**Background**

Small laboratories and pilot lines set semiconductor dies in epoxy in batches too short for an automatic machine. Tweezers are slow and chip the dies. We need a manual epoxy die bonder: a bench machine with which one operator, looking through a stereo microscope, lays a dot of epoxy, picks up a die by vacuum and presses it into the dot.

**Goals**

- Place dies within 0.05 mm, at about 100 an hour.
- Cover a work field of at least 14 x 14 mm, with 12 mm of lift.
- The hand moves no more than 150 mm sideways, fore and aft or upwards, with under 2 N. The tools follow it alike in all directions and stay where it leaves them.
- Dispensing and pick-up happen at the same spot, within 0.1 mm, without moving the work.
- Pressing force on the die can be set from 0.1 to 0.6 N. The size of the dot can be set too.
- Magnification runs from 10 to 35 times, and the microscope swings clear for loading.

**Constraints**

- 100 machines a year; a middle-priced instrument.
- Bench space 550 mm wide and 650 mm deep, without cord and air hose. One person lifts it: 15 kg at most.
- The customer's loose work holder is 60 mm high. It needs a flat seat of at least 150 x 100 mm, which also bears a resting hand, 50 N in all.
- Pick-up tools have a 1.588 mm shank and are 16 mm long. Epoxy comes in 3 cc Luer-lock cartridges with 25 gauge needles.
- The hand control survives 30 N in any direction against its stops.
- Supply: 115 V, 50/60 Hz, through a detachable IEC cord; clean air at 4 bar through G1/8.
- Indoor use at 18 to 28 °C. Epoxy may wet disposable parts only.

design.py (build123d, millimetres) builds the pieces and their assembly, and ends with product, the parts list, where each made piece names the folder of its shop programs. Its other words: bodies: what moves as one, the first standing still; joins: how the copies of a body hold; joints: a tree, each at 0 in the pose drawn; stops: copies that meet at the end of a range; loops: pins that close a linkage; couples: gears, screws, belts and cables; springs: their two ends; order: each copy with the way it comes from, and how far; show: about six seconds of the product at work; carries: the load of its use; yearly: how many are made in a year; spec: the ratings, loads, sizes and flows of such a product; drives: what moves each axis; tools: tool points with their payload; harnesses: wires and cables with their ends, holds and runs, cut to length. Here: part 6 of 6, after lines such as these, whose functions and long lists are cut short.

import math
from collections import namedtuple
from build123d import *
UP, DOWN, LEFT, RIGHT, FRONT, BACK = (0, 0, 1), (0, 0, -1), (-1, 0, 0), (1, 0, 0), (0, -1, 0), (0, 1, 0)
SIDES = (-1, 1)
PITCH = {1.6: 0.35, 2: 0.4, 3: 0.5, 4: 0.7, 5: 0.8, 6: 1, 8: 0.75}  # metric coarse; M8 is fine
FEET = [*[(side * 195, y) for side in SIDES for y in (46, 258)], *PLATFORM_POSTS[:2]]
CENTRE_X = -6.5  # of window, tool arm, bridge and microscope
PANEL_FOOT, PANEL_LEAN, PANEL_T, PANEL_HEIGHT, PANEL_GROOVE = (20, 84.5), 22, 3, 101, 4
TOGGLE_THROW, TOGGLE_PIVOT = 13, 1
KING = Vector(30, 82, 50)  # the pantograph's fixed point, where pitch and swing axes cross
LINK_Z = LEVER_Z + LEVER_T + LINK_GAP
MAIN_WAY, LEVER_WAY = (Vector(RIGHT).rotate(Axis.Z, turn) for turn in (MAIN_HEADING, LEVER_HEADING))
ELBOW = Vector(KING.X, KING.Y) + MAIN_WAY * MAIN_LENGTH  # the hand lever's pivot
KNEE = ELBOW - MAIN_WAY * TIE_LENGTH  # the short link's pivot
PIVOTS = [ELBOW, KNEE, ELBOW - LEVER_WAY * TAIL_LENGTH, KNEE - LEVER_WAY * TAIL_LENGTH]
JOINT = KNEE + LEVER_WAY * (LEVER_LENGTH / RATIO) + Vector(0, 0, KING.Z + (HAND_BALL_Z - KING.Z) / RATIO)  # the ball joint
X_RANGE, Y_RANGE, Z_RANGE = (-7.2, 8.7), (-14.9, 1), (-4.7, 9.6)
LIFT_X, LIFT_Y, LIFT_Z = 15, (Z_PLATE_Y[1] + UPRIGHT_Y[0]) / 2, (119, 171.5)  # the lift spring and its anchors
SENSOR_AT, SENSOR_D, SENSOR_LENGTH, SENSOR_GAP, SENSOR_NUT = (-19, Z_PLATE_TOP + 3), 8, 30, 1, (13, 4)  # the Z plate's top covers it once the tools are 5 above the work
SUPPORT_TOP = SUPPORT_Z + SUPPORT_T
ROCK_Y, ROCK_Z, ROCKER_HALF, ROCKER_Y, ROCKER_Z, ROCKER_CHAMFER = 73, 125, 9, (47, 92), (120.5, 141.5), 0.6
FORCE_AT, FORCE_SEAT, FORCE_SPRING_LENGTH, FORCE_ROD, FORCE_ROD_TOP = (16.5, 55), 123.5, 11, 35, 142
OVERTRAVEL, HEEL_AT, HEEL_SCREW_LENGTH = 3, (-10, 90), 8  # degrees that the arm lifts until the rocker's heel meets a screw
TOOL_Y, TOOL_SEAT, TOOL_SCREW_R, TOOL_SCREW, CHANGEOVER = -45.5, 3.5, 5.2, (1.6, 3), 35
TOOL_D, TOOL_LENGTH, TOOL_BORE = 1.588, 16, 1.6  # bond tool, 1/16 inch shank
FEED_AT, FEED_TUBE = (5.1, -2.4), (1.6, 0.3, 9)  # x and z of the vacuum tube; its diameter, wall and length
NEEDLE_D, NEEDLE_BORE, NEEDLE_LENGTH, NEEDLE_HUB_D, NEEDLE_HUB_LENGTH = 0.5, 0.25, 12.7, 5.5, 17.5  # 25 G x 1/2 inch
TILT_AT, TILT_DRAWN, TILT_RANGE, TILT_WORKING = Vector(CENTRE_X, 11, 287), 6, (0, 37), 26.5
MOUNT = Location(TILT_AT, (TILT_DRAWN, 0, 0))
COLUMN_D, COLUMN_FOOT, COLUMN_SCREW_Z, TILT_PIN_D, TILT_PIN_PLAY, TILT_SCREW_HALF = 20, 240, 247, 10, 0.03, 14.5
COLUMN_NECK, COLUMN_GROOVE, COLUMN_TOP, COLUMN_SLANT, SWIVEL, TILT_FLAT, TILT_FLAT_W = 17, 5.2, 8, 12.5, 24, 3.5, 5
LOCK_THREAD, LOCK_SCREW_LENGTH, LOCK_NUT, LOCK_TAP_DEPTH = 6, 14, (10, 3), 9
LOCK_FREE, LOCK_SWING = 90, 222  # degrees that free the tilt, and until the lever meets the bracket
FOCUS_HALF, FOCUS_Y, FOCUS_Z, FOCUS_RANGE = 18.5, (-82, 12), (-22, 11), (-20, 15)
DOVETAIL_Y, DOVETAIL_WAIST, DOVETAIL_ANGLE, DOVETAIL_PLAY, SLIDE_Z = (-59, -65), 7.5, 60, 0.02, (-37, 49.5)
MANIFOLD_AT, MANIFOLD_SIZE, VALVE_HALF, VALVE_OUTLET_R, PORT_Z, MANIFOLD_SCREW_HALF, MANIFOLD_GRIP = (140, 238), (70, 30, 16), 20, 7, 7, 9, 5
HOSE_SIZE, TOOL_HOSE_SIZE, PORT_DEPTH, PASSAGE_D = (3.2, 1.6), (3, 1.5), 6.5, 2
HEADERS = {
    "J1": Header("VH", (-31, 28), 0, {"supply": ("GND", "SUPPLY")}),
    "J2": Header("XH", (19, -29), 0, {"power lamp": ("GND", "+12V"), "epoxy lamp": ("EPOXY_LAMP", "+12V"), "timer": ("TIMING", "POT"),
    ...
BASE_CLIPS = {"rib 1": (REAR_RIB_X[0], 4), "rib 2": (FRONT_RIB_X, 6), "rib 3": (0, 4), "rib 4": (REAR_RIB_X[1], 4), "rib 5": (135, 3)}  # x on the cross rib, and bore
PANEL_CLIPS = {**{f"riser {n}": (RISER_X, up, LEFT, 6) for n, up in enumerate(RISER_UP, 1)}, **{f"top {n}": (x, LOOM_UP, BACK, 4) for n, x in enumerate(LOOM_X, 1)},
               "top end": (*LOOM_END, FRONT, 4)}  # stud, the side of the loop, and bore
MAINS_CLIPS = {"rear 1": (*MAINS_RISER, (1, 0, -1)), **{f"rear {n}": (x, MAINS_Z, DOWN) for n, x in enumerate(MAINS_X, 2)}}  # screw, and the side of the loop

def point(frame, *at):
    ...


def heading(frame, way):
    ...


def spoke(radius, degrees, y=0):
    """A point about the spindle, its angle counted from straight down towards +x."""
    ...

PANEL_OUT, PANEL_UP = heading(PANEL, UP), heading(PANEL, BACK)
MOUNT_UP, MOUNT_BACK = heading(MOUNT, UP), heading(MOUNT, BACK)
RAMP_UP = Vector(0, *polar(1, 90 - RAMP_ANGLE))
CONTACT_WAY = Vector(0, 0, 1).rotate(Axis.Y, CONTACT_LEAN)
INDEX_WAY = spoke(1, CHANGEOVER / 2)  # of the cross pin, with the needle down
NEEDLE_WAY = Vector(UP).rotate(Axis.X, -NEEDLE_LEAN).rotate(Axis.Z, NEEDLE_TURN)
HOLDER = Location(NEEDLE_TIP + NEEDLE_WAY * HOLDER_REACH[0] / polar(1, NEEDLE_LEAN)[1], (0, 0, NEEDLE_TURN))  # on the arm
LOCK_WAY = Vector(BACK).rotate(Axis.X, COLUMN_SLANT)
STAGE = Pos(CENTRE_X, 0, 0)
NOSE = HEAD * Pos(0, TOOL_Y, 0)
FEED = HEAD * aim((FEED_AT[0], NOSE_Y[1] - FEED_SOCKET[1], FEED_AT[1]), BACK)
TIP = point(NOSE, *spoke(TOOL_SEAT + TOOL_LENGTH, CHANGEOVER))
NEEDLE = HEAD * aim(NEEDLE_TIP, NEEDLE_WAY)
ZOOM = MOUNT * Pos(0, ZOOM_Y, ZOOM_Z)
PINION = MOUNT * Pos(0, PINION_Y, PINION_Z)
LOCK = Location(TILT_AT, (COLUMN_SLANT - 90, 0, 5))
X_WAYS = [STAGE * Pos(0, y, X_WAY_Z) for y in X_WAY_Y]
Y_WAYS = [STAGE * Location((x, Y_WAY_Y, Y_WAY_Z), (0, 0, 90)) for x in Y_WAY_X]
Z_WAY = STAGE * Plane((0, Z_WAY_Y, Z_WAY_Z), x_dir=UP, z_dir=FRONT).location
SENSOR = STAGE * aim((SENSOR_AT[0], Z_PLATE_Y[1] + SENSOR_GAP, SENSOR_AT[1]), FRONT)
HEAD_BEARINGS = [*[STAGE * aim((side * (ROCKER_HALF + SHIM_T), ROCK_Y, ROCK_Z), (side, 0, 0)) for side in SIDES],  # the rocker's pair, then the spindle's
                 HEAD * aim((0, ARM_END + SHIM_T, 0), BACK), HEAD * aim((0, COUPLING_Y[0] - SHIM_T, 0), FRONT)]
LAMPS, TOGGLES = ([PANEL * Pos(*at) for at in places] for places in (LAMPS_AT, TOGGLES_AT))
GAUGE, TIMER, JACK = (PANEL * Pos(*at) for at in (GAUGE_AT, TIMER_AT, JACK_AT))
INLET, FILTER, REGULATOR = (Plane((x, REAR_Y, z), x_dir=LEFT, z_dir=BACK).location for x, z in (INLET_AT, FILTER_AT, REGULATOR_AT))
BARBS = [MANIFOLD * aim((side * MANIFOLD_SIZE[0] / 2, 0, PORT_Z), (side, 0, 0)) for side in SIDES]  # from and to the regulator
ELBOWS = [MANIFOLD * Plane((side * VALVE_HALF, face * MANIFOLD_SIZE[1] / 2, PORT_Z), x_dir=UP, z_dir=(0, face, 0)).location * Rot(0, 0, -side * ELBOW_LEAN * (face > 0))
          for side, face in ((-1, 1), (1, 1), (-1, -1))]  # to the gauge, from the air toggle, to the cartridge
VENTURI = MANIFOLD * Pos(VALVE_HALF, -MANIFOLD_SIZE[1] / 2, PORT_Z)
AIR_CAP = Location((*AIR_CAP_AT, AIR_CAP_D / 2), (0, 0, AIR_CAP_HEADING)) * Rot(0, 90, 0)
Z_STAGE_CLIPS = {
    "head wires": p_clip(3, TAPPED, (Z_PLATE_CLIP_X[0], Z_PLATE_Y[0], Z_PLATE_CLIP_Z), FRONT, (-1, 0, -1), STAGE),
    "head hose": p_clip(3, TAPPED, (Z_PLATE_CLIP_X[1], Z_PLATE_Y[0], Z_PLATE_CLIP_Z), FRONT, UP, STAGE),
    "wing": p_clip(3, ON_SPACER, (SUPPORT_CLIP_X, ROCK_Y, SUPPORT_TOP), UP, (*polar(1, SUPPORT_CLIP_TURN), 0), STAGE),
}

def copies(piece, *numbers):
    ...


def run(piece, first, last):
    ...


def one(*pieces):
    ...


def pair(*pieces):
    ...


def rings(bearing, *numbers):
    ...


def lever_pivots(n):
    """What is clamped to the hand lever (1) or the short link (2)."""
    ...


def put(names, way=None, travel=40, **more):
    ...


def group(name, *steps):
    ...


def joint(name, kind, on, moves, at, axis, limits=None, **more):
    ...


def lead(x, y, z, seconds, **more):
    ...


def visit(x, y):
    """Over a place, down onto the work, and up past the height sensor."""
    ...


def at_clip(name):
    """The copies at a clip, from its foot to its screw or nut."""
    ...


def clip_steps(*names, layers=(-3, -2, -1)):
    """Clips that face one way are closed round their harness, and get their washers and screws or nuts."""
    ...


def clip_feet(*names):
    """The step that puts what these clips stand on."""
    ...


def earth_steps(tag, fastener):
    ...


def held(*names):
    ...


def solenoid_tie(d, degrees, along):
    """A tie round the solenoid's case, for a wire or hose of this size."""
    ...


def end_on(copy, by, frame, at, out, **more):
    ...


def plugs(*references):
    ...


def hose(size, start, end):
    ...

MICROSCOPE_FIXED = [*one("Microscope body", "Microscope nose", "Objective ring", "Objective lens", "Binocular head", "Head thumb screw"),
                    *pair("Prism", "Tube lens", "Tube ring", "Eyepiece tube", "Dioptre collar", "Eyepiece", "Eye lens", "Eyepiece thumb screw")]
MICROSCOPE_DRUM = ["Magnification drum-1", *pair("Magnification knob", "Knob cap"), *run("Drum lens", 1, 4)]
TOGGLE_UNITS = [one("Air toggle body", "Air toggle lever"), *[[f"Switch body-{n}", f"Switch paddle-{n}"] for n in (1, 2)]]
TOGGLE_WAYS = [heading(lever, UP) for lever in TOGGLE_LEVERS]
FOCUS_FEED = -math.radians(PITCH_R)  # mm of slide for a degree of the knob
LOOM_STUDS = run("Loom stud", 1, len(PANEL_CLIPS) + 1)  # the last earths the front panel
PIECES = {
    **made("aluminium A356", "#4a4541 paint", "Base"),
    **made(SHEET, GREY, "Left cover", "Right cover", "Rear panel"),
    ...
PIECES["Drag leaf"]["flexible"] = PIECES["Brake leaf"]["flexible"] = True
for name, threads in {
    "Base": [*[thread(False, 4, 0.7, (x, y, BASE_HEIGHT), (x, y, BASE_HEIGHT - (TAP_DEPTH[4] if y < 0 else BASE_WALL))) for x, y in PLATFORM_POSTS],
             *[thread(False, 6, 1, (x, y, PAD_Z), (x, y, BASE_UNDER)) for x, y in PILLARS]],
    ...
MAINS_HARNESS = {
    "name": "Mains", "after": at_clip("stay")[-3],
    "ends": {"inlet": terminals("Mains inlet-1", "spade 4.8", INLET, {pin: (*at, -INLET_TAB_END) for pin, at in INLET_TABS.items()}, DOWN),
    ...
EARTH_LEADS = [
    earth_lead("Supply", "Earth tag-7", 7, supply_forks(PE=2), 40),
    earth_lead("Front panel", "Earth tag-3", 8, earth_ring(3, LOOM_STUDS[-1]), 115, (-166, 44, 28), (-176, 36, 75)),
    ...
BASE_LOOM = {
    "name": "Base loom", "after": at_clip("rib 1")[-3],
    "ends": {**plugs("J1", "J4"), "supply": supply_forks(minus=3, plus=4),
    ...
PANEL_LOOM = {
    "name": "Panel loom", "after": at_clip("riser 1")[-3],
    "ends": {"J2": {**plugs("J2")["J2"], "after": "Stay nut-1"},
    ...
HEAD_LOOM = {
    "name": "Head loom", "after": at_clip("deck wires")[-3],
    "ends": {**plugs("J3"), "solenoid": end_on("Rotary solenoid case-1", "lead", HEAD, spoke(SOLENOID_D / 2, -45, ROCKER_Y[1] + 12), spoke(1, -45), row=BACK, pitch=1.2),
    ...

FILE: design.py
# The sensor's own cable is held on the Y bracket, and rolls in a loop behind the stages.
SENSOR_CABLE = {
    "name": "Height sensor", "after": at_clip("deck sensor")[-3],
    "ends": {**plugs("J5"), "sensor": end_on("Height sensor-1", "lead", SENSOR, (0, 0, -SENSOR_LENGTH), DOWN)},
    "holds": held("upright", "deck sensor"),
    "runs": [["sensor", 46, (-20, 178, 155), "upright", 180, (32, 187, 148), (40, 193, 125), (20, 200, 102), (-20, 203, 94), "deck sensor", 145, (-95, 168, 82), (-138, 146, 60), "J5"]],
    "cables": [{"kind": "3x0.14 PUR flex cable", "d": 3, "from": "J5", "to": "sensor",
                "cores": [[net, str(pin), str(pin), colour, 0.01] for pin, (net, colour) in enumerate(zip(HEADERS["J5"].parts["sensor"], ("blue", "black", "brown")), 1)]}],
}

# Air, 4 bar: filter, air toggle, vacuum valve and venturi; on through the regulator (0 to 2 bar) to gauge, dispense valve and air cap.
# A post on the deck carries the three hoses for the front panel over the pantograph.
AIR_HOSES = [
    {"name": "Panel hoses", "after": at_clip("deck air")[-3],
     "ends": {"filter": end_on("Air filter-1", "fitting", FILTER, (0, 0, -44), DOWN), "gauge": end_on("Gauge case-1", "fitting", GAUGE, (0, 0, -36), DOWN),
              **{name: end_on("Air toggle body-1", "fitting", TOGGLES[0], (side * 4, 0, -PANEL_T - 28), DOWN) for side, name in zip(SIDES, ("toggle out", "toggle in"))},
              **{name: end_on(elbow, "fitting", place, (9.5, 0, 4), RIGHT) for name, elbow, place in zip(("gauge port", "air port"), pair("Hose elbow"), ELBOWS)}},
     "holds": {**held("deck air"), "fork": {"at": (124, 172, 94), "along": BACK}},
     "runs": [["filter", 105, (165, 205, 104), "fork", 16, "deck air", 108, (138, 100, 90), "toggle in"],
              ["air port", 126, (147, 253, 48), (143, 236, 66), "fork"], ["deck air", 105, (131, 100, 89), "toggle out"],
              ["gauge port", 126, (134, 253, 48), (137, 236, 66), "fork"], ["deck air", 105, (104, 120, 108), (82, 100, 126), "gauge"]],
     "cables": [hose(HOSE_SIZE, "filter", "toggle in"), hose(HOSE_SIZE, "toggle out", "air port"), hose(HOSE_SIZE, "gauge port", "gauge")]},
    *[{"name": f"Regulator {name}", "after": "Bulkhead nut-1",
       "ends": {"manifold": end_on(barb, "fitting", place, (0, 0, 9), UP), "regulator": end_on("Regulator-1", "fitting", REGULATOR, (-side * 19, 0, -34), (-side, 0, 0))},
       "runs": [["manifold", 115, *[(MANIFOLD_AT[0] + side * out, y, z) for out, y, z in ((62, 241, 32), (60, 248, 66), (40, 251, 84))], "regulator"]],
       "cables": [hose(HOSE_SIZE, "manifold", "regulator")]} for side, name, barb, place in zip(SIDES, ("outlet", "inlet"), pair("Hose barb"), BARBS)],
]

# Each tool's hose arches from the deck to the Z stage, and is last held beside the rocker's axis; the tip force is set with both in place.
# Epoxy wets only cartridge and needle. For each shift a new needle is locked onto a filled 3 cc cartridge and slid into the holder until its tip is level
# with the pick-up tool's; it is clamped there, and the air cap is locked on.
TOOL_HOSES = {
    "name": "Tool hoses", "after": at_clip("deck hoses")[-3],
    "ends": {"dispense port": end_on("Hose elbow-3", "fitting", ELBOWS[2], (9.5, 0, 4), RIGHT), "air cap": end_on("Air cap-1", "fitting", AIR_CAP, (0, 0, 0), DOWN, after="Air cap-1"),
             "venturi": end_on("Venturi-1", "fitting", VENTURI, (0, -9, 12), UP), "feed tube": end_on("Feed tube-1", "fitting", FEED, (0, 0, FEED_TUBE[2]), UP)},
    "holds": {**held("deck hoses", "head hose", "rocker", "wing"), "tie": solenoid_tie(TOOL_HOSE_SIZE[0] + 0.2, -90, 2.5), "fork": {"at": (83, 191, 68), "along": UP}},
    "runs": [["dispense port", 70, (114, 214, 44), (94, 199, 54), "fork", 15, "deck hoses", 180, (82, 180, 138), (62, 138, 162), (32, 115, 158), "head hose",
              51, (-11, 112, 153), (-20, 105, 141), "tie", 51, (-19, 64, 142), "rocker", 274, (-15, 9, 90), (-7, -16, 64), (6, -46, 57), (32, -62, 57), (66, -48, 57), (81, -34, 35), "air cap"],
             ["venturi", 105, (152, 210, 45), (122, 198, 48), (94, 191, 54), "fork"],
             ["deck hoses", 180, (80, 178, 128), (62, 138, 142), (30, 100, 136), "wing", 112, (14, 45, 135), (5, 22, 142), (-1, 12, 143), (-2, -13, 138), "feed tube"]],
    "cables": [hose(TOOL_HOSE_SIZE, "dispense port", "air cap"), hose(TOOL_HOSE_SIZE, "venturi", "feed tube")],
}

product = {
    "name": "Manual epoxy die bonder",
    "yearly": 100,
    "pieces": PIECES,
    "bodies": {
        "frame": ["Base-1"],
        "yoke": [*one("Yoke", "Pitch shaft", "Pitch nut", "Pitch spacer"), *pair("Pitch bearing inner", "King bearing outer")],
        "main link": [*one("Main link", "King pin", "King nut", "Balance rod", "Balance weight"), "Hub spacer-2", *pair("Balance nut", "King bearing inner"), *run("Hub bearing outer", 1, 4)],
        "hand lever": [*one("Hand lever", "Hand ball", "Hand ball screw", "Elbow shaft"), *pair("Elbow shim"), *lever_pivots(1)],
        "short link": [*one("Short link", "Ball stud", "Joint ball", "Knee shaft", "Hub spacer"), *lever_pivots(2)],
        "tie bar": ["Tie bar-1", *run("Link bearing outer", 1, 4)],
        "x stage": ["X plate-1", *pair("Way carriage"), *run("Carriage screw", 1, 8), *run("Way rail", 3, 4), *run("Way screw", 5, 8), *one("Drag leaf", "Drag leaf screw")],
        "y stage": ["Y bracket-1", "Spring anchor-2", "Way rail-5", *run("Way carriage", 3, 4), *run("Carriage screw", 9, 16), *run("Way screw", 9, 10), "Drag leaf-2",
                    *run("Drag leaf screw", 2, 4), *one("Brake leaf", "Height sensor"), *pair("Sensor nut"), *at_clip("upright")],
        "z stage": [*one("Z plate", "Tool support", "Contact board", "Contact strip", "Spring anchor", "Force rod", "Force rod nut", "Force nut", "Force spring", "Joint post", "Joint post screw",
                         "Joint spring", "Joint plunger", "Ball socket", "Stroke shim", "Stop disc", "Heel screw", "Relief spring"), *[copy for name in Z_STAGE_CLIPS for copy in at_clip(name)],
                    "Way carriage-5", *run("Carriage screw", 17, 20), *run("Support screw", 1, 6), *pair("Pivot cheek", "Rocker bearing outer", "Contact board screw")],
        "rocker": [*one("Rocker", "Rocker shaft", "Arm sleeve", "Contact block", "Contact pin", "Contact knob", "Contact pin screw", "Contact tag", "Rotary solenoid case"), *at_clip("rocker"),
                   *pair("Rocker bearing inner", "Rocker shim", "Solenoid screw", "Index screw"), *run("Rocker bearing outer", 3, 4)],
        "tool arm": [*one("Tool arm", "Spindle", "Coupling", "Index pin", "Rotary solenoid shaft", "Drive pin", "Coupling screw", "Feed tube", "Gallery plug", "Pick-up tool", "Tool screw",
                          "Needle holder", "Holder screw", "Needle", "Needle screw"), *run("Rocker bearing inner", 3, 4), *run("Rocker shim", 3, 4)],
        "tilt post": ["Tilt post-1"],
        "tilt lock": one("Lock screw", "Lock nut", "Lock hub", "Lock lever"),
        "focus arm": [*one("Focus arm", "Tilt pin", "Gib"), *pair("Tilt pin screw", "Focus stop screw", "Pinion bush"), *run("Gib screw", 1, 3)],
        "focus knobs": ["Focus pinion-1", *pair("Focus knob", "Knob insert", "Focus knob screw", "Wave washer")],
        "microscope": [*one("Focus slide", "Focus rack", "Adapter"), *pair("Rack screw", "Adapter screw", "Microscope screw"), *MICROSCOPE_FIXED],
        "magnification drum": MICROSCOPE_DRUM,
        "air lever": ["Air toggle lever-1"],
        "bypass paddle": ["Switch paddle-1"],
        "power paddle": ["Switch paddle-2"],
        "gauge pointer": ["Gauge pointer-1"],
        "time knob": one("Potentiometer shaft", "Time knob"),
    },
    "joins": [
        *[[name, seat, "press"] for bearing, count, seat in (("Pitch", 2, "Pedestal-1"), ("King", 2, "Yoke-1"), ("Hub", 4, "Main link-1"), ("Link", 4, "Tie bar-1"))
          for name in run(f"{bearing} bearing outer", 1, count)],
        *[[f"Rocker bearing outer-{n}", seat, "glue"] for n, seat in enumerate(pair("Pivot cheek") + one("Contact block", "Rocker"), 1)],
        *[[lens, f"Lamp body-{n}", "press"] for n, lens in enumerate(["Epoxy lamp lens-1", *pair("Lamp lens")], 1)],
        *[[f"Rocker bearing inner-{n}", shaft, "press"] for n, shaft in enumerate(["Rocker shaft-1"] * 2 + ["Spindle-1"] * 2, 1)],
        *[[stud, "Front panel-1", "weld"] for stud in run("Panel stud", 1, 4) + LOOM_STUDS],
        *[[bush, "Focus arm-1", "press"] for bush in pair("Pinion bush")],
        *[[f"Knob insert-{n}", f"Focus knob-{n}", "press"] for n in (1, 2)],
        *[[foot, "Base-1", "glue"] for foot in run("Foot", 1, len(FEET))],
        *[["Arm sleeve-1", seat, "press"] for seat in one("Rocker", "Contact block")],
        *[[name, "Tool arm-1", "press"] for name in one("Spindle", "Gallery plug")],
        ["Ball stud-1", "Short link-1", "press"], ["Lock lever-1", "Lock hub-1", "glue"], ["Tab dowel-1", "Nut plate-1", "press"],
        ["Rocker shaft-1", "Rocker-1", "press"], ["Index pin-1", "Coupling-1", "press"], ["Drive pin-1", "Rotary solenoid shaft-1", "press"],
        ["Feed tube-1", "Tool arm-1", "glue"], ["Time knob-1", "Potentiometer shaft-1", "press"],
        *[[stud, sheet, "press"] for stud, sheet in zip(run("Earth stud", 1, 3), one("Rear panel", "Left cover", "Right cover"))],
        ["Gauge window-1", "Gauge case-1", "press"], ["Switch boot-1", "Switch body-2", "glue"], ["Inlet boot-1", "Mains inlet-1", "glue"], ["Contact knob-1", "Contact pin-1", "solder"],
        ["Joint ball-1", "Ball stud-1", "glue"], ["Contact strip-1", "Contact board-1", "glue"], ["Nameplate-1", "Front panel-1", "glue"],
    ],
    "joints": [
        joint("x", "slide", "frame", "x stage", X_WAYS[0].position, RIGHT, X_RANGE, after={"y": 0, "z": 0}, holds_by=["Drag leaf-1", "Deck-1"]),
        joint("y", "slide", "x stage", "y stage", Y_WAYS[0].position, BACK, Y_RANGE, after={"x": 0, "z": 0}, holds_by=["Drag leaf-2", "X plate-1"]),
        joint("z", "slide", "y stage", "z stage", Z_WAY.position, UP, Z_RANGE, after={"x": 0, "y": 0}, holds_by=["Brake leaf-1", "Z plate-1"]),
        joint("pitch", "hinge", "frame", "yoke", KING, RIGHT),
        joint("swing", "hinge", "yoke", "main link", KING, UP),
        joint("elbow", "hinge", "main link", "hand lever", ELBOW + Vector(0, 0, LINK_Z), UP),
        joint("knee", "hinge", "main link", "short link", KNEE + Vector(0, 0, LINK_Z), UP),
        joint("tie", "hinge", "hand lever", "tie bar", PIVOTS[2] + Vector(0, 0, LINK_Z), UP),
        joint("touchdown", "hinge", "z stage", "rocker", (CENTRE_X, ROCK_Y, ROCK_Z), LEFT, (0, OVERTRAVEL)),
        joint("changeover", "hinge", "rocker", "tool arm", HEAD_BEARINGS[2].position, BACK, (0, CHANGEOVER)),  # the stop screws leave 5 degrees of the solenoid's stroke at each end
        # The swivel turns only while its set screw is slackened with a key
        joint("swivel", "hinge", "frame", "tilt post", (CENTRE_X, TILT_AT.Y, COLUMN_SCREW_Z), UP, (-SWIVEL, SWIVEL), holds_by=["Tilt post screw-1", "Tilt post-1"]),
        joint("tilt lock", "screw", "tilt post", "tilt lock", TILT_AT, LOCK_WAY, (0, LOCK_SWING), pitch=PITCH[LOCK_THREAD]),
        joint("tilt", "hinge", "tilt post", "focus arm", TILT_AT, RIGHT, [end - TILT_DRAWN for end in TILT_RANGE], after={"tilt lock": LOCK_FREE}, holds_by=["Lock screw-1", "Tilt pin-1"]),
        joint("focus knob", "hinge", "focus arm", "focus knobs", PINION.position, RIGHT, sorted(end / FOCUS_FEED for end in FOCUS_RANGE), holds_by=["Wave washer-1", "Focus arm-1"]),
        joint("focus", "slide", "focus arm", "microscope", point(MOUNT, 0, DOVETAIL_Y[1], 0), MOUNT_UP, FOCUS_RANGE),
        joint("magnification", "hinge", "microscope", "magnification drum", ZOOM.position, LEFT, (0, 200), holds_by=["Magnification drum-1", "Microscope body-1"]),
        joint("air", "hinge", "frame", "air lever", point(TOGGLES[0], 0, 0, TOGGLE_PIVOT), LEFT, (0, 2 * TOGGLE_THROW), holds_by=["Air toggle lever-1", "Air toggle body-1"]),
        joint("bypass", "hinge", "frame", "bypass paddle", point(TOGGLES[1], 0, 0, TOGGLE_PIVOT), LEFT, (0, 2 * TOGGLE_THROW), holds_by=["Switch paddle-1", "Switch body-1"]),
        joint("power", "hinge", "frame", "power paddle", point(TOGGLES[2], 0, 0, TOGGLE_PIVOT), RIGHT, (0, 2 * TOGGLE_THROW), holds_by=["Switch paddle-2", "Switch body-2"]),
        joint("pressure", "hinge", "frame", "gauge pointer", GAUGE.position, -PANEL_OUT, (0, 270), holds_by="load"),
        joint("dispense time", "hinge", "frame", "time knob", TIMER.position, -PANEL_OUT, (0, 300), holds_by=["Potentiometer shaft-1", "Potentiometer body-1"]),
    ],
    "loops": [
        {"between": ["tie bar", "short link"], "at": PIVOTS[3] + Vector(0, 0, LINK_Z), "axis": UP},
        {"between": ["short link", "z stage"], "type": "ball", "at": JOINT, "axis": UP},
    ],
    "couples": [{"follows": "focus", "drive": "focus knob", "ratio": FOCUS_FEED, "between": ["Focus rack-1", "Focus pinion-1"]}],
    "stops": [
        *[{"joint": axis, "at": end, "between": ["Joint post-1", "Deck-1"]} for axis, ends in (("x", X_RANGE), ("y", Y_RANGE)) for end in ends],
        *[{"joint": "z", "at": end, "between": [stop, "Deck-1"]} for end, stop in zip(Z_RANGE, one("Joint post", "Stop disc"))],
        *[{"joint": "focus", "at": end, "between": ["Focus slide-1", screw]} for end, screw in zip(FOCUS_RANGE, copies("Focus stop screw", 2, 1))],
        *[{"joint": "tilt", "at": end - TILT_DRAWN, "between": ["Focus arm-1", stop]} for end, stop in zip(TILT_RANGE, one("Tilt post", "Microscope bracket"))],
        *[{"joint": "swivel", "at": side * SWIVEL, "between": ["Focus arm-1", "Microscope bracket-1"]} for side in SIDES],
        *[{"joint": "changeover", "at": end, "between": ["Index pin-1", screw]} for end, screw in zip((0, CHANGEOVER), copies("Index screw", 2, 1))],
        {"joint": "tilt lock", "at": LOCK_SWING, "between": ["Lock lever-1", "Microscope bracket-1"]},
        {"joint": "touchdown", "at": 0, "between": ["Contact pin-1", "Contact strip-1"]},
        {"joint": "touchdown", "at": OVERTRAVEL, "between": ["Rocker-1", "Heel screw-1"]},
    ],
    # Balance: the weight makes the linkage bear evenly on the Z stage wherever the ball stands, and the lift spring carries both at mid-stroke.
    # At the ends of the stroke it is 1.5 N out at most; the brake leaf presses with 17 N and, running dry, holds 3 N or more, of which the hand feels an eighth.
    "springs": [
        {"copy": "Lift spring-1", "from": ["z stage", point(STAGE, LIFT_X, LIFT_Y, LIFT_Z[0] - 1.5)], "to": ["y stage", point(STAGE, LIFT_X, LIFT_Y, LIFT_Z[1] + 1.5)]},
        {"copy": "Force spring-1", "from": ["rocker", point(STAGE, *FORCE_AT, FORCE_SEAT)], "to": ["z stage", point(STAGE, *FORCE_AT, FORCE_SEAT + FORCE_SPRING_LENGTH)]},
        {"copy": "Relief spring-1", "from": ["z stage", point(STAGE, *FORCE_AT, SUPPORT_TOP)], "to": ["rocker", point(STAGE, *FORCE_AT, ROCKER_Z[0])]},
    ],
    "drives": [{"joint": "changeover", "by": one("Rotary solenoid case", "Rotary solenoid shaft"), "rated": 0.008, "peak": 0.015, "speed": 350, "brake": False}],
    "tools": [{"on": "Pick-up tool-1", "at": TIP, "payload_kg": 0.001}],
    "carries": [{"on": ["Platform-1"], "newtons": 50}],
    "harnesses": [MAINS_HARNESS, *EARTH_LEADS, BASE_LOOM, PANEL_LOOM, HEAD_LOOM, SENSOR_CABLE, *AIR_HOSES, TOOL_HOSES],
    "order": [
        put("Base-1"), put(run("Foot", 1, len(FEET)), DOWN),
        put(run("Standoff", 1, 4), UP), put("Control board-1", UP), put(run("Board screw", 1, 4), UP),
        put("Power supply-1", UP), put(pair("Supply screw"), DOWN), *earth_steps(7, "Bonding screw-2"),
        group("valve block", put("Manifold-1"), put(pair("Solenoid valve"), UP), put(pair("Hose elbow"), BACK), put("Hose barb-1", LEFT), put("Hose barb-2", RIGHT),
              put(["Hose elbow-3", "Venturi-1"], FRONT)),
        put("@valve block", UP), put(pair("Manifold screw"), UP, 60), *clip_steps(*BASE_CLIPS),
        group("ball joint", put("Ball socket-1"), put("Joint ball-1", UP), put("Ball stud-1", DOWN)),
        group("tie bar", put("Tie bar-1"), put(rings("Link", 1, 3), DOWN), put(pair("Link spacer"), UP), put(rings("Link", 2, 4), UP)),
        group("yoke", put("Yoke-1"), put("Pitch shaft-1", RIGHT, 55), put(rings("King", 1), DOWN), put("Hub spacer-2", UP), put(rings("King", 2), UP)),
        group("pedestal", put("Pedestal-1"), put(rings("Pitch", 1), LEFT), put("Pitch spacer-1", RIGHT), put(rings("Pitch", 2), RIGHT)),
        group("pantograph", put("Main link-1"), put("Balance rod-1", -MAIN_WAY), put(pair("Balance nut"), -MAIN_WAY, 60), put("Balance weight-1", -MAIN_WAY, 60),
              put(rings("Hub", 1, 3), DOWN), put(one("Elbow shim", "Hub spacer"), UP), put("Hand lever-1", MAIN_WAY), put(rings("Hub", 2, 4), UP), put("Short link-1", DOWN),
              put(one("Elbow shaft", "Knee shaft"), UP), put("Elbow shim-2", DOWN), put(pair("Hub nut"), DOWN), put("@tie bar", UP), put(pair("Pivot shaft"), UP), put(pair("Pivot nut"), DOWN),
              put("@ball joint", UP), put("@yoke", DOWN, 60), put("King pin-1", DOWN, 45),
              put("King nut-1", UP), put("@pedestal", LEFT, 45), put("Pitch nut-1", LEFT), put("Hand ball screw-1", DOWN), put("Hand ball-1", UP)),
        put("@pantograph", UP, 80), put(pair("Pedestal screw"), UP, 70),
        put("Cross rail-1", UP, 80), put(run("Cross rail screw", 1, 4), DOWN),
        put(run("Deck pillar", 1, 3), UP, 90), put("Deck block-1", UP), put("Deck block screw-1", FRONT),
        put("Joint plunger-1", UP), put("Joint spring-1", UP), put("Stroke shim-1", UP), put("Stop disc-1", UP),
        put("Deck-1", UP, 60), put(run("Deck screw", 1, 4), UP), put("Joint post-1", UP),
        put(pair("Way rail", "Way carriage"), UP), put(run("Way screw", 1, 4), UP),
        put("X plate-1", UP), put(run("Carriage screw", 1, 8), UP),
        put(run("Way rail", 3, 4) + run("Way carriage", 3, 4), UP), put(run("Way screw", 5, 8), UP),
        put("Drag leaf-1", BACK), put("Drag leaf screw-1", BACK),
        group("spindle", put("Spindle-1"), put(rings("Rocker", 3), FRONT), put("Rocker shim-3", FRONT)),
        group("tool arm", put("Tool arm-1"), put("Feed tube-1", BACK, 60), put("Gallery plug-1", RIGHT), put("@spindle", BACK)),
        group("left cheek", put("Pivot cheek-1"), put(rings("Rocker", 1), RIGHT)),
        group("right cheek", put("Pivot cheek-2"), put(rings("Rocker", 2), LEFT)),
        group("contact pin", put("Contact pin-1"), put("Contact knob-1", CONTACT_WAY)),
        group("solenoid", put(one("Rotary solenoid case", "Rotary solenoid shaft")), put("Drive pin-1", LEFT)),
        group("tool head", put("Rocker-1"), put("Arm sleeve-1", FRONT), put("Contact block-1", FRONT), put("@tool arm", FRONT, 80), put(rings("Rocker", 4), BACK), put("Rocker shim-4", BACK),
              put("Coupling-1", BACK), put("Index pin-1", -INDEX_WAY), put("Index screw-1", LEFT), put("Index screw-2", RIGHT),
              put("@solenoid", BACK), put("Contact tag-1", FRONT, 12), put(pair("Solenoid screw"), FRONT, 12), put("Coupling screw-1", UP),
              put("@contact pin", CONTACT_WAY), put("Contact pin screw-1", FRONT),
              put("Rocker shaft-1", LEFT), put("Rocker shim-1", LEFT), put("Rocker shim-2", RIGHT), put("@left cheek", LEFT), put("@right cheek", RIGHT)),
        group("tool support", put("Tool support-1"), put("Contact board-1", UP), put(pair("Contact board screw"), UP), put("Contact strip-1", UP), put(one("Force rod", "Heel screw"), DOWN),
              put("Force rod nut-1", DOWN), put("Relief spring-1", UP), put("@tool head", UP, 70), put(run("Support screw", 1, 4), DOWN), put("Force spring-1", UP), put("Force nut-1", UP)),
        group("z plate", put("Z plate-1"), put("Spring anchor-1", BACK)),
        group("z stage", put("Y bracket-1"), put("Spring anchor-2", FRONT), put(["Way rail-5", "Way carriage-5"], FRONT), put(run("Way screw", 9, 10), FRONT),
              put("@z plate", FRONT), put(run("Carriage screw", 17, 20), FRONT), put("Lift spring-1", RIGHT), put("@tool support", FRONT), put(run("Support screw", 5, 6), DOWN)),
        put("@z stage", UP, 70), put(run("Carriage screw", 9, 16), UP, 70), put("Joint post screw-1", UP), put(["Drag leaf-2", "Brake leaf-1"], LEFT), put(run("Drag leaf screw", 2, 4), LEFT),
        put("Sensor nut-1", UP), put("Height sensor-1", BACK), put("Sensor nut-2", BACK), put("Pick-up tool-1", spoke(1, CHANGEOVER), 10), put("Tool screw-1", FRONT),
        put("Needle holder-1", DOWN, 20), put("Holder screw-1", DOWN, 20), put("Needle-1", NEEDLE_WAY, 30), put("Needle screw-1", heading(HOLDER, LEFT), 20),
        clip_feet("upright"), *clip_steps("upright"), *clip_steps("deck sensor"),
        clip_feet("wing"), *clip_steps("wing"), *clip_steps("rocker"), *clip_steps("head wires", "head hose"), *clip_steps("deck hoses"), *clip_steps("deck wires"),
        group("front panel", put("Front panel-1"), put(run("Panel stud", 1, 4) + LOOM_STUDS, -PANEL_OUT), put("Nameplate-1", PANEL_OUT),
              put(one("Gauge case", "Gauge dial", "Gauge pointer", "Gauge window") + pair("Dial screw"), PANEL_OUT, 50),
              put("Gauge ring nut-1", -PANEL_OUT), put([*run("Lamp body", 1, 3), "Epoxy lamp lens-1", *pair("Lamp lens")], PANEL_OUT), put(run("Lamp nut", 1, 3), -PANEL_OUT),
              *[put(names, path=[PANEL_OUT * -6.5, way * -30]) for names, way in zip(TOGGLE_UNITS, TOGGLE_WAYS)],
              *[put(nut, path=[PANEL_OUT * 3.5, way * 30]) for nut, way in zip(["Air toggle nut-1", *pair("Dress nut")], TOGGLE_WAYS)],
              put(one("Potentiometer body", "Potentiometer shaft", "Jack"), -PANEL_OUT), put(pair("Panel nut"), PANEL_OUT), put("Time knob-1", PANEL_OUT), *clip_steps(*PANEL_CLIPS)),
        *earth_steps(8, "Bonding screw-3"), put("@front panel", path=[PANEL_UP * 5, Vector(FRONT) * 160]),
        put(pair("Panel stay"), -PANEL_OUT, 20), put(run("Stay screw", 1, 4), BACK, 20), put(run("Stay washer", 1, 4), -PANEL_OUT, 15), put(run("Stay nut", 1, 3), -PANEL_OUT, 15), clip_feet("stay"),
        *earth_steps(3, "Earth nut-4"), *earth_steps(9, "Bonding screw-4"), *earth_steps(10, "Bonding screw-5"),
        group("rear panel", put("Rear panel-1"), put("Mains inlet-1", BACK), put(pair("Inlet screw"), BACK), put(pair("Inlet nut"), FRONT), put("Earth stud-1", BACK)),
        put("@rear panel", BACK, 60), put(run("Rear panel screw", 1, 4), BACK), *earth_steps(6, "Bonding screw-1"), *earth_steps(2, "Earth nut-1"),
        *earth_steps(1, "Earth screw-1"), put([at_clip(name)[0] for name in MAINS_CLIPS], BACK), put(at_clip("rear 4")[1], FRONT), *clip_steps(*MAINS_CLIPS), *clip_steps("stay"),
        put("Inlet boot-1", path=[Vector(FRONT) * 30, Vector(LEFT) * 40, Vector(UP) * 140]), put("Switch boot-1", -PANEL_OUT, 30), put("Terminal cover-1", UP),
        put("Rear post-1", BACK), put(pair("Rear post screw"), BACK),
        group("bridge", put("Bridge-1"), put("Microscope bracket-1", RAMP_UP), put(pair("Bracket screw"), RAMP_UP, 60)),
        group("nut plate", put("Nut plate-1"), put("Tab dowel-1", -PANEL_OUT)),
        put("@bridge", PANEL_UP), put(pair("Bridge screw"), UP), put("@nut plate", -PANEL_OUT, 15), put(pair("Tab screw"), PANEL_OUT),
        put(one("Regulator", "Air filter"), FRONT), put(pair("Bulkhead nut"), BACK), clip_feet("deck air"), *clip_steps("deck air"),
        *[group(cover.lower(), put(f"{cover}-1"), put(f"Earth stud-{n}", (side, 0, 0)), *[put(name, (-side, 0, 0)) for name in (f"Earth washer-{n + 2}", f"Earth tag-{n + 2}", f"Earth nut-{n}")])
          for n, side, cover in zip((2, 3), SIDES, ("Left cover", "Right cover"))],
        put("@left cover", LEFT, 240), put(pair("Cover screw"), LEFT), put("@right cover", RIGHT, 240), put(run("Cover screw", 3, 4), RIGHT),
        put(run("Platform post", 1, 4), UP, 15), put("Platform-1", FRONT, 130), put(run("Platform screw", 1, 4), UP, 20),
        group("focus slide", put("Focus slide-1"), put("Focus rack-1", MOUNT_BACK), put(pair("Rack screw"), -MOUNT_BACK)),
        *[group(f"knob {n}", put(f"Focus knob-{n}"), put(f"Knob insert-{n}", -MOUNT_UP)) for n in (1, 2)],
        group("focus arm", put("Focus arm-1"), put("@focus slide", MOUNT_UP, 60), put("Gib-1", -MOUNT_UP, 55), put(run("Gib screw", 1, 3), RIGHT),
              put(pair("Focus stop screw"), LEFT), put("Focus pinion-1", LEFT, 60), put("Pinion bush-1", LEFT), put("Pinion bush-2", RIGHT),
              put("Wave washer-1", LEFT), put("Wave washer-2", RIGHT), put("@knob 1", LEFT), put("@knob 2", RIGHT), put(pair("Focus knob screw"), -MOUNT_UP)),
        group("lock handle", put("Lock hub-1"), put("Lock lever-1", heading(LOCK, LEFT))),

        group("focus mount", put("Tilt post-1"), put("@focus arm", UP, 60), put("Tilt pin-1", LEFT, 50), put(pair("Tilt pin screw"), MOUNT_UP),
              *[put(name, LOCK_WAY) for name in ("Lock screw-1", "Lock nut-1", "@lock handle")]),
        put("@focus mount", UP), put("Tilt post screw-1", RIGHT),
        group("microscope", put(MICROSCOPE_FIXED + MICROSCOPE_DRUM), put("Adapter-1", MOUNT_BACK), put(pair("Microscope screw"), MOUNT_BACK)),
        put("@microscope", MOUNT_UP, 100), put(pair("Adapter screw"), MOUNT_UP),
        put("Air cap-1", UP, 20),
    ],
    "show": [
        {"light": True, "seconds": 0.2}, {"move": {"air": 2 * TOGGLE_THROW, "pressure": 135, "dispense time": 90, "tilt lock": LOCK_FREE}, "seconds": 0.4},
        {"move": {"tilt": TILT_WORKING - TILT_DRAWN}, "seconds": 0.9}, {"move": {"tilt lock": 0, "focus knob": -25, "magnification": 100}, "seconds": 0.5},
        *visit(3, -10), lead(3, -10, 5, 0.2, changeover=CHANGEOVER),  # a dot of epoxy
        *visit(-6, -2), *visit(3, -10),  # the die is picked, and set in the dot
        lead(3, -10, 8, 0.2, changeover=0), lead(0, 0, 0, 0.4),
    ],
    "spec": {
        "grams": 11000,
        "size": [480, None, None], "volts": 115, "watts": 20, "bar": 4, "range_c": [18, 28],
        "mates": [["Pick-up tool-1", "bond tool"], ["Air filter-1", "G1/8"]],
        "work": [{"drive": "focus knob", "by": "finger", "out": "focus", "travel": FOCUS_RANGE[1] - FOCUS_RANGE[0], "newtons": 14}],
        "loads": [*[{"on": "Hand ball-1", "newtons": 30, "way": way} for way in (RIGHT, BACK, UP)], {"on": "Tool arm-1", "newtons": 20, "way": DOWN}],  # against the stops, and a knock
        "flows": [
            {"of": "epoxy", "bar": 2, "in": point(NEEDLE, 0, 0, NEEDLE_LENGTH + NEEDLE_HUB_LENGTH - 0.5), "out": point(NEEDLE, 0, 0, 0.5), "bore": 0.2},
            {"of": "vacuum", "bar": 0.6, "in": point(FEED, 0, 0, FEED_TUBE[2] - 0.5), "out": point(NOSE, *spoke(TOOL_SEAT + TOOL_LENGTH - 0.5, CHANGEOVER)), "bore": 0.2},
            {"of": "air", "bar": 4, "in": point(ELBOWS[1], 9, 0, 4), "out": point(BARBS[1], 0, 0, 8.5), "bore": 1},
            {"of": "air", "bar": 2, "in": point(BARBS[0], 0, 0, 8.5), "out": point(ELBOWS[0], 9, 0, 4), "bore": 1},
        ],
        "wetted": ["Needle-1"], "meets": ["epoxy"],
    },
}
